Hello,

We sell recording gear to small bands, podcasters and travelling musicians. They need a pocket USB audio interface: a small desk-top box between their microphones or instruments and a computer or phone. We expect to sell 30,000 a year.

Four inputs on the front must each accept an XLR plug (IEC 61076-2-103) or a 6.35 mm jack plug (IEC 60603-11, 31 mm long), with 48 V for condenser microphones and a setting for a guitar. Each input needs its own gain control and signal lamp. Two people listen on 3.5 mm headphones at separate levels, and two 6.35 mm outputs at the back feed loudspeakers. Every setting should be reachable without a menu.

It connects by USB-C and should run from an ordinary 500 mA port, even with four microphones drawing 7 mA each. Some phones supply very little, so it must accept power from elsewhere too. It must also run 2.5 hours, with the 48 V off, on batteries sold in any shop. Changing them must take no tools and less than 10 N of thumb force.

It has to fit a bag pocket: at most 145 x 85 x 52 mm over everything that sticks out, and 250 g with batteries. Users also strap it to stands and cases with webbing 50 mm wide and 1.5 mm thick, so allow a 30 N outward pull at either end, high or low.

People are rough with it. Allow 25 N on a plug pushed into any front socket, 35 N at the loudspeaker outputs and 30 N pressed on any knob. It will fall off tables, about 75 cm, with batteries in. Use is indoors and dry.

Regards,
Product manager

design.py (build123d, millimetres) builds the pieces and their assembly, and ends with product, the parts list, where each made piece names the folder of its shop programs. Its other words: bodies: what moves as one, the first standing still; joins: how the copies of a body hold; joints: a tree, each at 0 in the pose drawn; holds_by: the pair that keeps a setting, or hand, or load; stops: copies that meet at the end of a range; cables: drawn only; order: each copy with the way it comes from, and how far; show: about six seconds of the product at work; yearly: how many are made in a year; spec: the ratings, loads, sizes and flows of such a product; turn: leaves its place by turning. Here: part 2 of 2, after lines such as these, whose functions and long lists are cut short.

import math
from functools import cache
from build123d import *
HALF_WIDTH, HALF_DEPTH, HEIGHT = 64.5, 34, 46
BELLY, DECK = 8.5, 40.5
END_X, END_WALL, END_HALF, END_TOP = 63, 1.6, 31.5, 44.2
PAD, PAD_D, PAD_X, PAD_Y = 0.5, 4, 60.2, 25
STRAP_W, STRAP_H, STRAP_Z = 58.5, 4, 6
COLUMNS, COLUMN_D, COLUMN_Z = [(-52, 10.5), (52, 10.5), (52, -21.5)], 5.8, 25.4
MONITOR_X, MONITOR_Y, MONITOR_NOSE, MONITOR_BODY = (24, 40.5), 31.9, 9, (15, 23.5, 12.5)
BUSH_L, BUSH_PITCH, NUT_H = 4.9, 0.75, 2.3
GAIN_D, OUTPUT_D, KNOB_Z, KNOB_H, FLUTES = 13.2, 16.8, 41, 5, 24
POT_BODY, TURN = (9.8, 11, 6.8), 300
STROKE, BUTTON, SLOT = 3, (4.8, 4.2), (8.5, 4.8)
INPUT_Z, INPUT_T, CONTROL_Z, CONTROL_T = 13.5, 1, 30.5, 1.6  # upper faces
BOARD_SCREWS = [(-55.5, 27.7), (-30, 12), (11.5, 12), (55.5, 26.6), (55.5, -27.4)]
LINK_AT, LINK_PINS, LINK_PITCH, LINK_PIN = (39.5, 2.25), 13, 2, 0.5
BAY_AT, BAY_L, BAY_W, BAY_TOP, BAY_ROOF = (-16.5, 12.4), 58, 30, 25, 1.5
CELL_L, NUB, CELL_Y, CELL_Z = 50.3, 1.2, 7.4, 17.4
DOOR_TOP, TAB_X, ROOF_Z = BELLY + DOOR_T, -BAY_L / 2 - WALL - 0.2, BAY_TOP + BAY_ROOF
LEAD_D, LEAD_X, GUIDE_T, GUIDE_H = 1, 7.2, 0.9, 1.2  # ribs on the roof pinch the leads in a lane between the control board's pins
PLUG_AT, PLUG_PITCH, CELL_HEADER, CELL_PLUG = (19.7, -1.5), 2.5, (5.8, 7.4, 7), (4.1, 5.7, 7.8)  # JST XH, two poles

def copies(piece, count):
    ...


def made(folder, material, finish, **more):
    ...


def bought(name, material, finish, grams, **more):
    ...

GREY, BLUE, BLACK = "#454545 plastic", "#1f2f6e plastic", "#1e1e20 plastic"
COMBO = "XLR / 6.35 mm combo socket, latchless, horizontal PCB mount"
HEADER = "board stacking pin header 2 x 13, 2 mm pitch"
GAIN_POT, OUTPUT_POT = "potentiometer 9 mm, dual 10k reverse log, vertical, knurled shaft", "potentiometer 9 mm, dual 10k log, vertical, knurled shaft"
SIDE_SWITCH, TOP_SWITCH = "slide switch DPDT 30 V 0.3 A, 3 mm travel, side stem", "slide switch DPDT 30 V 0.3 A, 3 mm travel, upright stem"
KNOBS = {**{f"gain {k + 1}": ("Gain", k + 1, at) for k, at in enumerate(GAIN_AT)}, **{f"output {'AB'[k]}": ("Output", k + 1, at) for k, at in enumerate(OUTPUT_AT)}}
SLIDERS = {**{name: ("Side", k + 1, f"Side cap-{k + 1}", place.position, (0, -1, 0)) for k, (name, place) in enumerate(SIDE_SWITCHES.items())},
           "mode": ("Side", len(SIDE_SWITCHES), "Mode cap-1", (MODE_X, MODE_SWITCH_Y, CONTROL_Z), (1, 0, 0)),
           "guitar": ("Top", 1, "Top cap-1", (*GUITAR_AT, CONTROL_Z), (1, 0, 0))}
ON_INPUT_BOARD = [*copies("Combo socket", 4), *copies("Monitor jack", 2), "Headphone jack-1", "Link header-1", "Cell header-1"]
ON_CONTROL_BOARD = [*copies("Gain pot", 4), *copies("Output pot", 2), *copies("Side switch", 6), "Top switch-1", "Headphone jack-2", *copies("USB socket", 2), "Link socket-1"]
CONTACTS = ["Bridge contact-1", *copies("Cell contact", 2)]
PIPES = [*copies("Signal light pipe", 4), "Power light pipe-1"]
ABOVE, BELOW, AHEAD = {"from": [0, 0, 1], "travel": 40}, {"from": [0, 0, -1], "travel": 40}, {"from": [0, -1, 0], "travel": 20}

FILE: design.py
def lead(colour, side):
    """From a contact's tail along the lane on the roof, and through a loop of slack between the boards to the plug."""
    tail, lane, z = BAY_AT[1] + side * CELL_Y, LEAD_X + (side < 0) * LEAD_D, ROOF_Z + LEAD_D / 2
    (x, y), top = PLUG_AT, INPUT_Z + 2 + CELL_PLUG[2]
    stops = [([BAY_AT[0] + BAY_L / 2 - 0.5, tail, z], [-1, 0, 0]), ([lane, tail - 2.5, z], [0, -1, 0]), ([lane, -4, z], [0, -1, 0]),
             ([12, -5.7, 24 - side], [1, 0, 0]), ([24.5, -3, 20 - side], [0, 1, 0]), ([21, 6, 22 - side], [-1, 0, 0.5]),
             ([x, y - side * PLUG_PITCH / 2 + 2, top + 2 + side / 2], [0, -1, 0]), ([x, y - side * PLUG_PITCH / 2, top], [0, 0, -1])]
    return {"d": LEAD_D, "finish": colour, "through": [["case", *stop] for stop in stops]}


product = {
    "name": "Four-input USB audio interface",
    "yearly": 30000,
    "pieces": {
        "Upper shell": made("upper_shell", "ABS", GREY),
        "Lower shell": made("lower_shell", "ABS", GREY),
        "Left frame": made("left_frame", "ABS", BLUE),
        "Right frame": made("right_frame", "ABS", BLUE),
        "Battery door": made("door", "ABS", GREY),
        "Surround": made("surround", "ABS", "#2e2e30 plastic"),
        "Gain knob": made("gain_knob", "ABS", BLACK),
        "Output knob": made("output_knob", "ABS", BLACK),
        "Side cap": made("side_cap", "ABS", "#2e2e30 plastic"),
        "Top cap": made("top_cap", "ABS", "#2e2e30 plastic"),
        "Mode cap": made("mode_cap", "ABS", GREY),
        "Signal light pipe": made("light_pipe", "PC", "#30e040 clear"),
        "Power light pipe": made("light_pipe", "PC", "#e82020 clear"),
        "Cell contact": made("cell_contact", "stainless spring steel 301", "nickel", flexible=True),
        "Bridge contact": made("bridge_contact", "stainless spring steel 301", "nickel", flexible=True),
        "Input board": made("input_board", "FR4", "green plastic"),
        "Control board": made("control_board", "FR4", "green plastic"),
        "Combo socket": bought(COMBO, "PA6-GF30", "#161617 plastic", 12, inside="#050505 plastic"),
        "Combo contact": bought(COMBO, "phosphor bronze", "gold", 0.05),
        "Combo retainer": bought(COMBO, "spring steel", "nickel", 0.1),
        "Headphone jack": bought("3.5 mm stereo jack socket, PCB mount, metal nose", "PA6-GF30", "nickel", 1, inside="black plastic"),  # only its nose is nickel
        "Monitor jack": bought("6.35 mm stereo jack socket, PCB mount, M9 x 0.75 bush", "PA6-GF30", BLACK, 5,
                               threads=[{"male": True, "d": MONITOR_NOSE, "pitch": BUSH_PITCH, "from": [0, 0, 0], "to": [0, BUSH_L, 0]}]),
        "Jack nut": bought("flanged jack nut M9 x 0.75, 11 across flats", "brass C360", "nickel", 1,
                           threads=[{"male": False, "d": MONITOR_NOSE, "pitch": BUSH_PITCH, "from": [0, 0, 0], "to": [0, 0, NUT_H]}]),
        "USB socket": bought("USB-C receptacle, 16 contacts, horizontal top mount", "stainless spring steel 301", "nickel", 0.6, inside="black plastic"),
        # Pots and switches are plastic bodies in plated steel frames
        "Gain pot": bought(GAIN_POT, "PBT-GF30", "zinc steel", 1.8),
        "Gain shaft": bought(GAIN_POT, "aluminium 6061-T6", "aluminium", 0.7),
        "Output pot": bought(OUTPUT_POT, "PBT-GF30", "zinc steel", 1.8),
        "Output shaft": bought(OUTPUT_POT, "aluminium 6061-T6", "aluminium", 0.7),
        "Side switch": bought(SIDE_SWITCH, "PA6-GF30", "nickel", 0.6),
        "Side stem": bought(SIDE_SWITCH, "acetal (POM)", BLACK, 0.05),
        "Top switch": bought(TOP_SWITCH, "PA6-GF30", "nickel", 0.6),
        "Top stem": bought(TOP_SWITCH, "acetal (POM)", BLACK, 0.05),
        "Link header": bought(HEADER, "PA6-GF30", BLACK, 0.3),  # it is its pins that are soldered
        "Link pin": bought(HEADER, "brass C260", "gold", 0.03),
        "Link socket": bought("socket strip 2 x 13, 2 mm pitch", "PA6-GF30", BLACK, 0.9),
        "Socket screw": bought("thread-forming screw 2.9 x 10, low round head, cross recess, case-hardened", "cold-heading steel C10C", "blackened steel", 0.6,
                               threads=[{"male": True, "d": 2.9, "pitch": -1.1, "from": [0, 0, 0], "to": [0, 0, -10]}]),
        "Case screw": {"bought": "TAPPING 2.9x25", "finish": "blackened steel"},
        "Board screw": {"bought": "TAPPING 2.2x9.5"},
        "Cell": {"bought": "CELL AA"},
        "Cell header": bought("JST XH header B2B-XH-A, 2 poles, 3 A", "PA6", "white plastic", 0.3),
        "Cell plug": bought("JST XH plug XHP-2 with two crimped leads", "PA6", "white plastic", 0.2),
        "Pull ribbon": bought("polyester ribbon 8 mm, cut to length", "fabric", "black fabric", 0.05, flexible=True),
        "Rubber pad": {"bought": f"FOOT {PAD_D}x{PAD}"},
    },
    "bodies": {"case": ["Lower shell-1"],
               **{name: [f"{kind} knob-{k}", f"{kind} shaft-{k}"] for name, (kind, k, _) in KNOBS.items()},
               **{name: [cap, f"{kind} stem-{k}"] for name, (kind, k, cap, _, _) in SLIDERS.items()}},
    "joins": [*[[part, "Input board-1", "solder"] for part in ON_INPUT_BOARD],
              *[[part, "Control board-1", "solder"] for part in ON_CONTROL_BOARD],
              *[[f"{kind} knob-{k}", f"{kind} shaft-{k}", "press"] for kind, k, _ in KNOBS.values()],
              *[[cap, f"{kind} stem-{k}", "press"] for name, (kind, k, cap, _, _) in SLIDERS.items() if name != "mode"],
              *[[pipe, "Upper shell-1", "press"] for pipe in PIPES],
              *[[contact, "Lower shell-1", "press"] for contact in CONTACTS],  # by their barbs
              ["Cell plug-1", "Cell header-1", "press"], ["Pull ribbon-1", "Lower shell-1", "glue"],
              *[[pad, "Left frame-1" if k < 2 else "Right frame-1", "glue"] for k, pad in enumerate(copies("Rubber pad", 4))],  # self-adhesive
              *[[frame, "Upper shell-1", "snap"] for frame in ("Left frame-1", "Right frame-1")],  # at the top; the case screws clamp their tongues
              ["Battery door-1", "Lower shell-1", "snap"]],
    "joints": [*[{"name": name, "type": "hinge", "on": "case", "moves": name, "at": [*at, KNOB_Z], "axis": [0, 0, -1], "range": [-TURN / 2, TURN / 2],
                  "holds_by": [f"{kind} pot-{k}", f"{kind} shaft-{k}"]} for name, (kind, k, at) in KNOBS.items()],
               *[{"name": name, "type": "slide", "on": "case", "moves": name, "at": at, "axis": way, "range": [0, STROKE],
                  "holds_by": [f"{kind} switch-{k}", f"{kind} stem-{k}"]} for name, (kind, k, _, at, way) in SLIDERS.items()]],
    "stops": [{"joint": name, "at": end, "between": [f"{kind} stem-{k}", f"{kind} switch-{k}"]} for name, (kind, k, *_) in SLIDERS.items() for end in (0, STROKE)],
    # The leads are plugged in before the boards are linked; they are soldered to the contacts' tails and pressed into their lane while the lower shell stands open on its rear edge
    "cables": [lead("red plastic", -1), lead("black plastic", 1)],

    # The case is built on its back in a nest, so that the mode cap lies in its notch; the sliders are set to off before it closes
    "order": [
        {"put": ["Upper shell-1"]},
        {"put": PIPES, **BELOW},
        {"put": ["Mode cap-1"], "path": [[0, 0, -3.2], [0, -4, 0], [0, 0, -25]]},
        {"group": "boards", "steps": [
            {"put": ["Input board-1"]},
            {"put": [*ON_INPUT_BOARD, *copies("Combo contact", 12), *copies("Combo retainer", 4), *copies("Link pin", 2 * LINK_PINS)], **ABOVE},
            {"put": ["Cell plug-1"], **ABOVE},
            {"group": "control", "steps": [
                {"put": ["Control board-1"]},
                {"put": [*ON_CONTROL_BOARD[:-1], *copies("Gain shaft", 4), *copies("Output shaft", 2), *copies("Side stem", 6), "Top stem-1"], **ABOVE},
                {"put": ["Link socket-1"], **BELOW}]},
            {"put": ["@control"], **ABOVE},
            {"put": ["Surround-1"], **AHEAD},
            {"put": copies("Side cap", 2), "from": [-1, 0, 0], "travel": 10},
            {"put": copies("Side cap", 5)[2:], "from": [1, 0, 0], "travel": 10},
            {"put": ["Top cap-1"], **ABOVE}]},
        {"put": ["@boards"], **BELOW},
        {"put": copies("Board screw", len(BOARD_SCREWS)), **BELOW},
        {"group": "bottom", "steps": [{"put": ["Lower shell-1"]}, {"put": [*CONTACTS, "Pull ribbon-1"], **BELOW}]},
        {"put": ["@bottom"], **BELOW},
        {"put": ["Left frame-1"], "from": [-1, 0, 0], "travel": 25},
        {"put": ["Right frame-1"], "from": [1, 0, 0], "travel": 25},
        {"put": copies("Case screw", len(COLUMNS)), **BELOW},
        {"put": copies("Socket screw", 8), **AHEAD},
        {"put": copies("Jack nut", 2), "from": [0, 1, 0], "travel": 10},
        {"put": [*copies("Gain knob", 4), *copies("Output knob", 2)], **ABOVE},
        {"put": copies("Cell", 2), **BELOW},
        {"put": ["Battery door-1"], "turn": {"at": [BAY_AT[0] + TAB_X, 0, BELLY], "axis": [0, 1, 0], "angle": 15}, "path": [[4, 0, -1.1], [0, 0, -20]]},
        {"put": copies("Rubber pad", 4), **BELOW}],
    "show": [{"move": {"battery": STROKE}, "seconds": 0.6}, {"light": True, "seconds": 0.5},
             {"move": {"phantom": STROKE, "guitar": STROKE, "mode": STROKE}, "seconds": 0.9},
             {"move": {"gain 1": 140, "gain 2": -140, "gain 3": 100, "gain 4": 60}, "seconds": 2},
             {"move": {"output A": 140, "output B": -120}, "seconds": 2}],

    "spec": {"size": [2 * HALF_WIDTH, 74, HEIGHT], "grams": 223, "volts": 5, "watts": 1.75, "run_hours": 3,
             "loads": [{"on": "Combo socket-2", "newtons": 25, "way": [0, 1, 0]}, {"on": "Monitor jack-1", "newtons": 35, "way": [0, -1, 0]},
                       {"on": "Headphone jack-2", "newtons": 25, "way": [0, 1, 0]}, {"on": "Gain knob-4", "newtons": 30, "way": [0, 0, -1]},
                       {"on": "Left frame-1", "newtons": 30, "way": [-1, 0, 0], "at": [-END_X, 0, END_TOP + 1]},
                       {"on": "Left frame-1", "newtons": 30, "way": [-1, 0, 0], "at": [-END_X, 0, STRAP_Z - STRAP_H]}]},
}
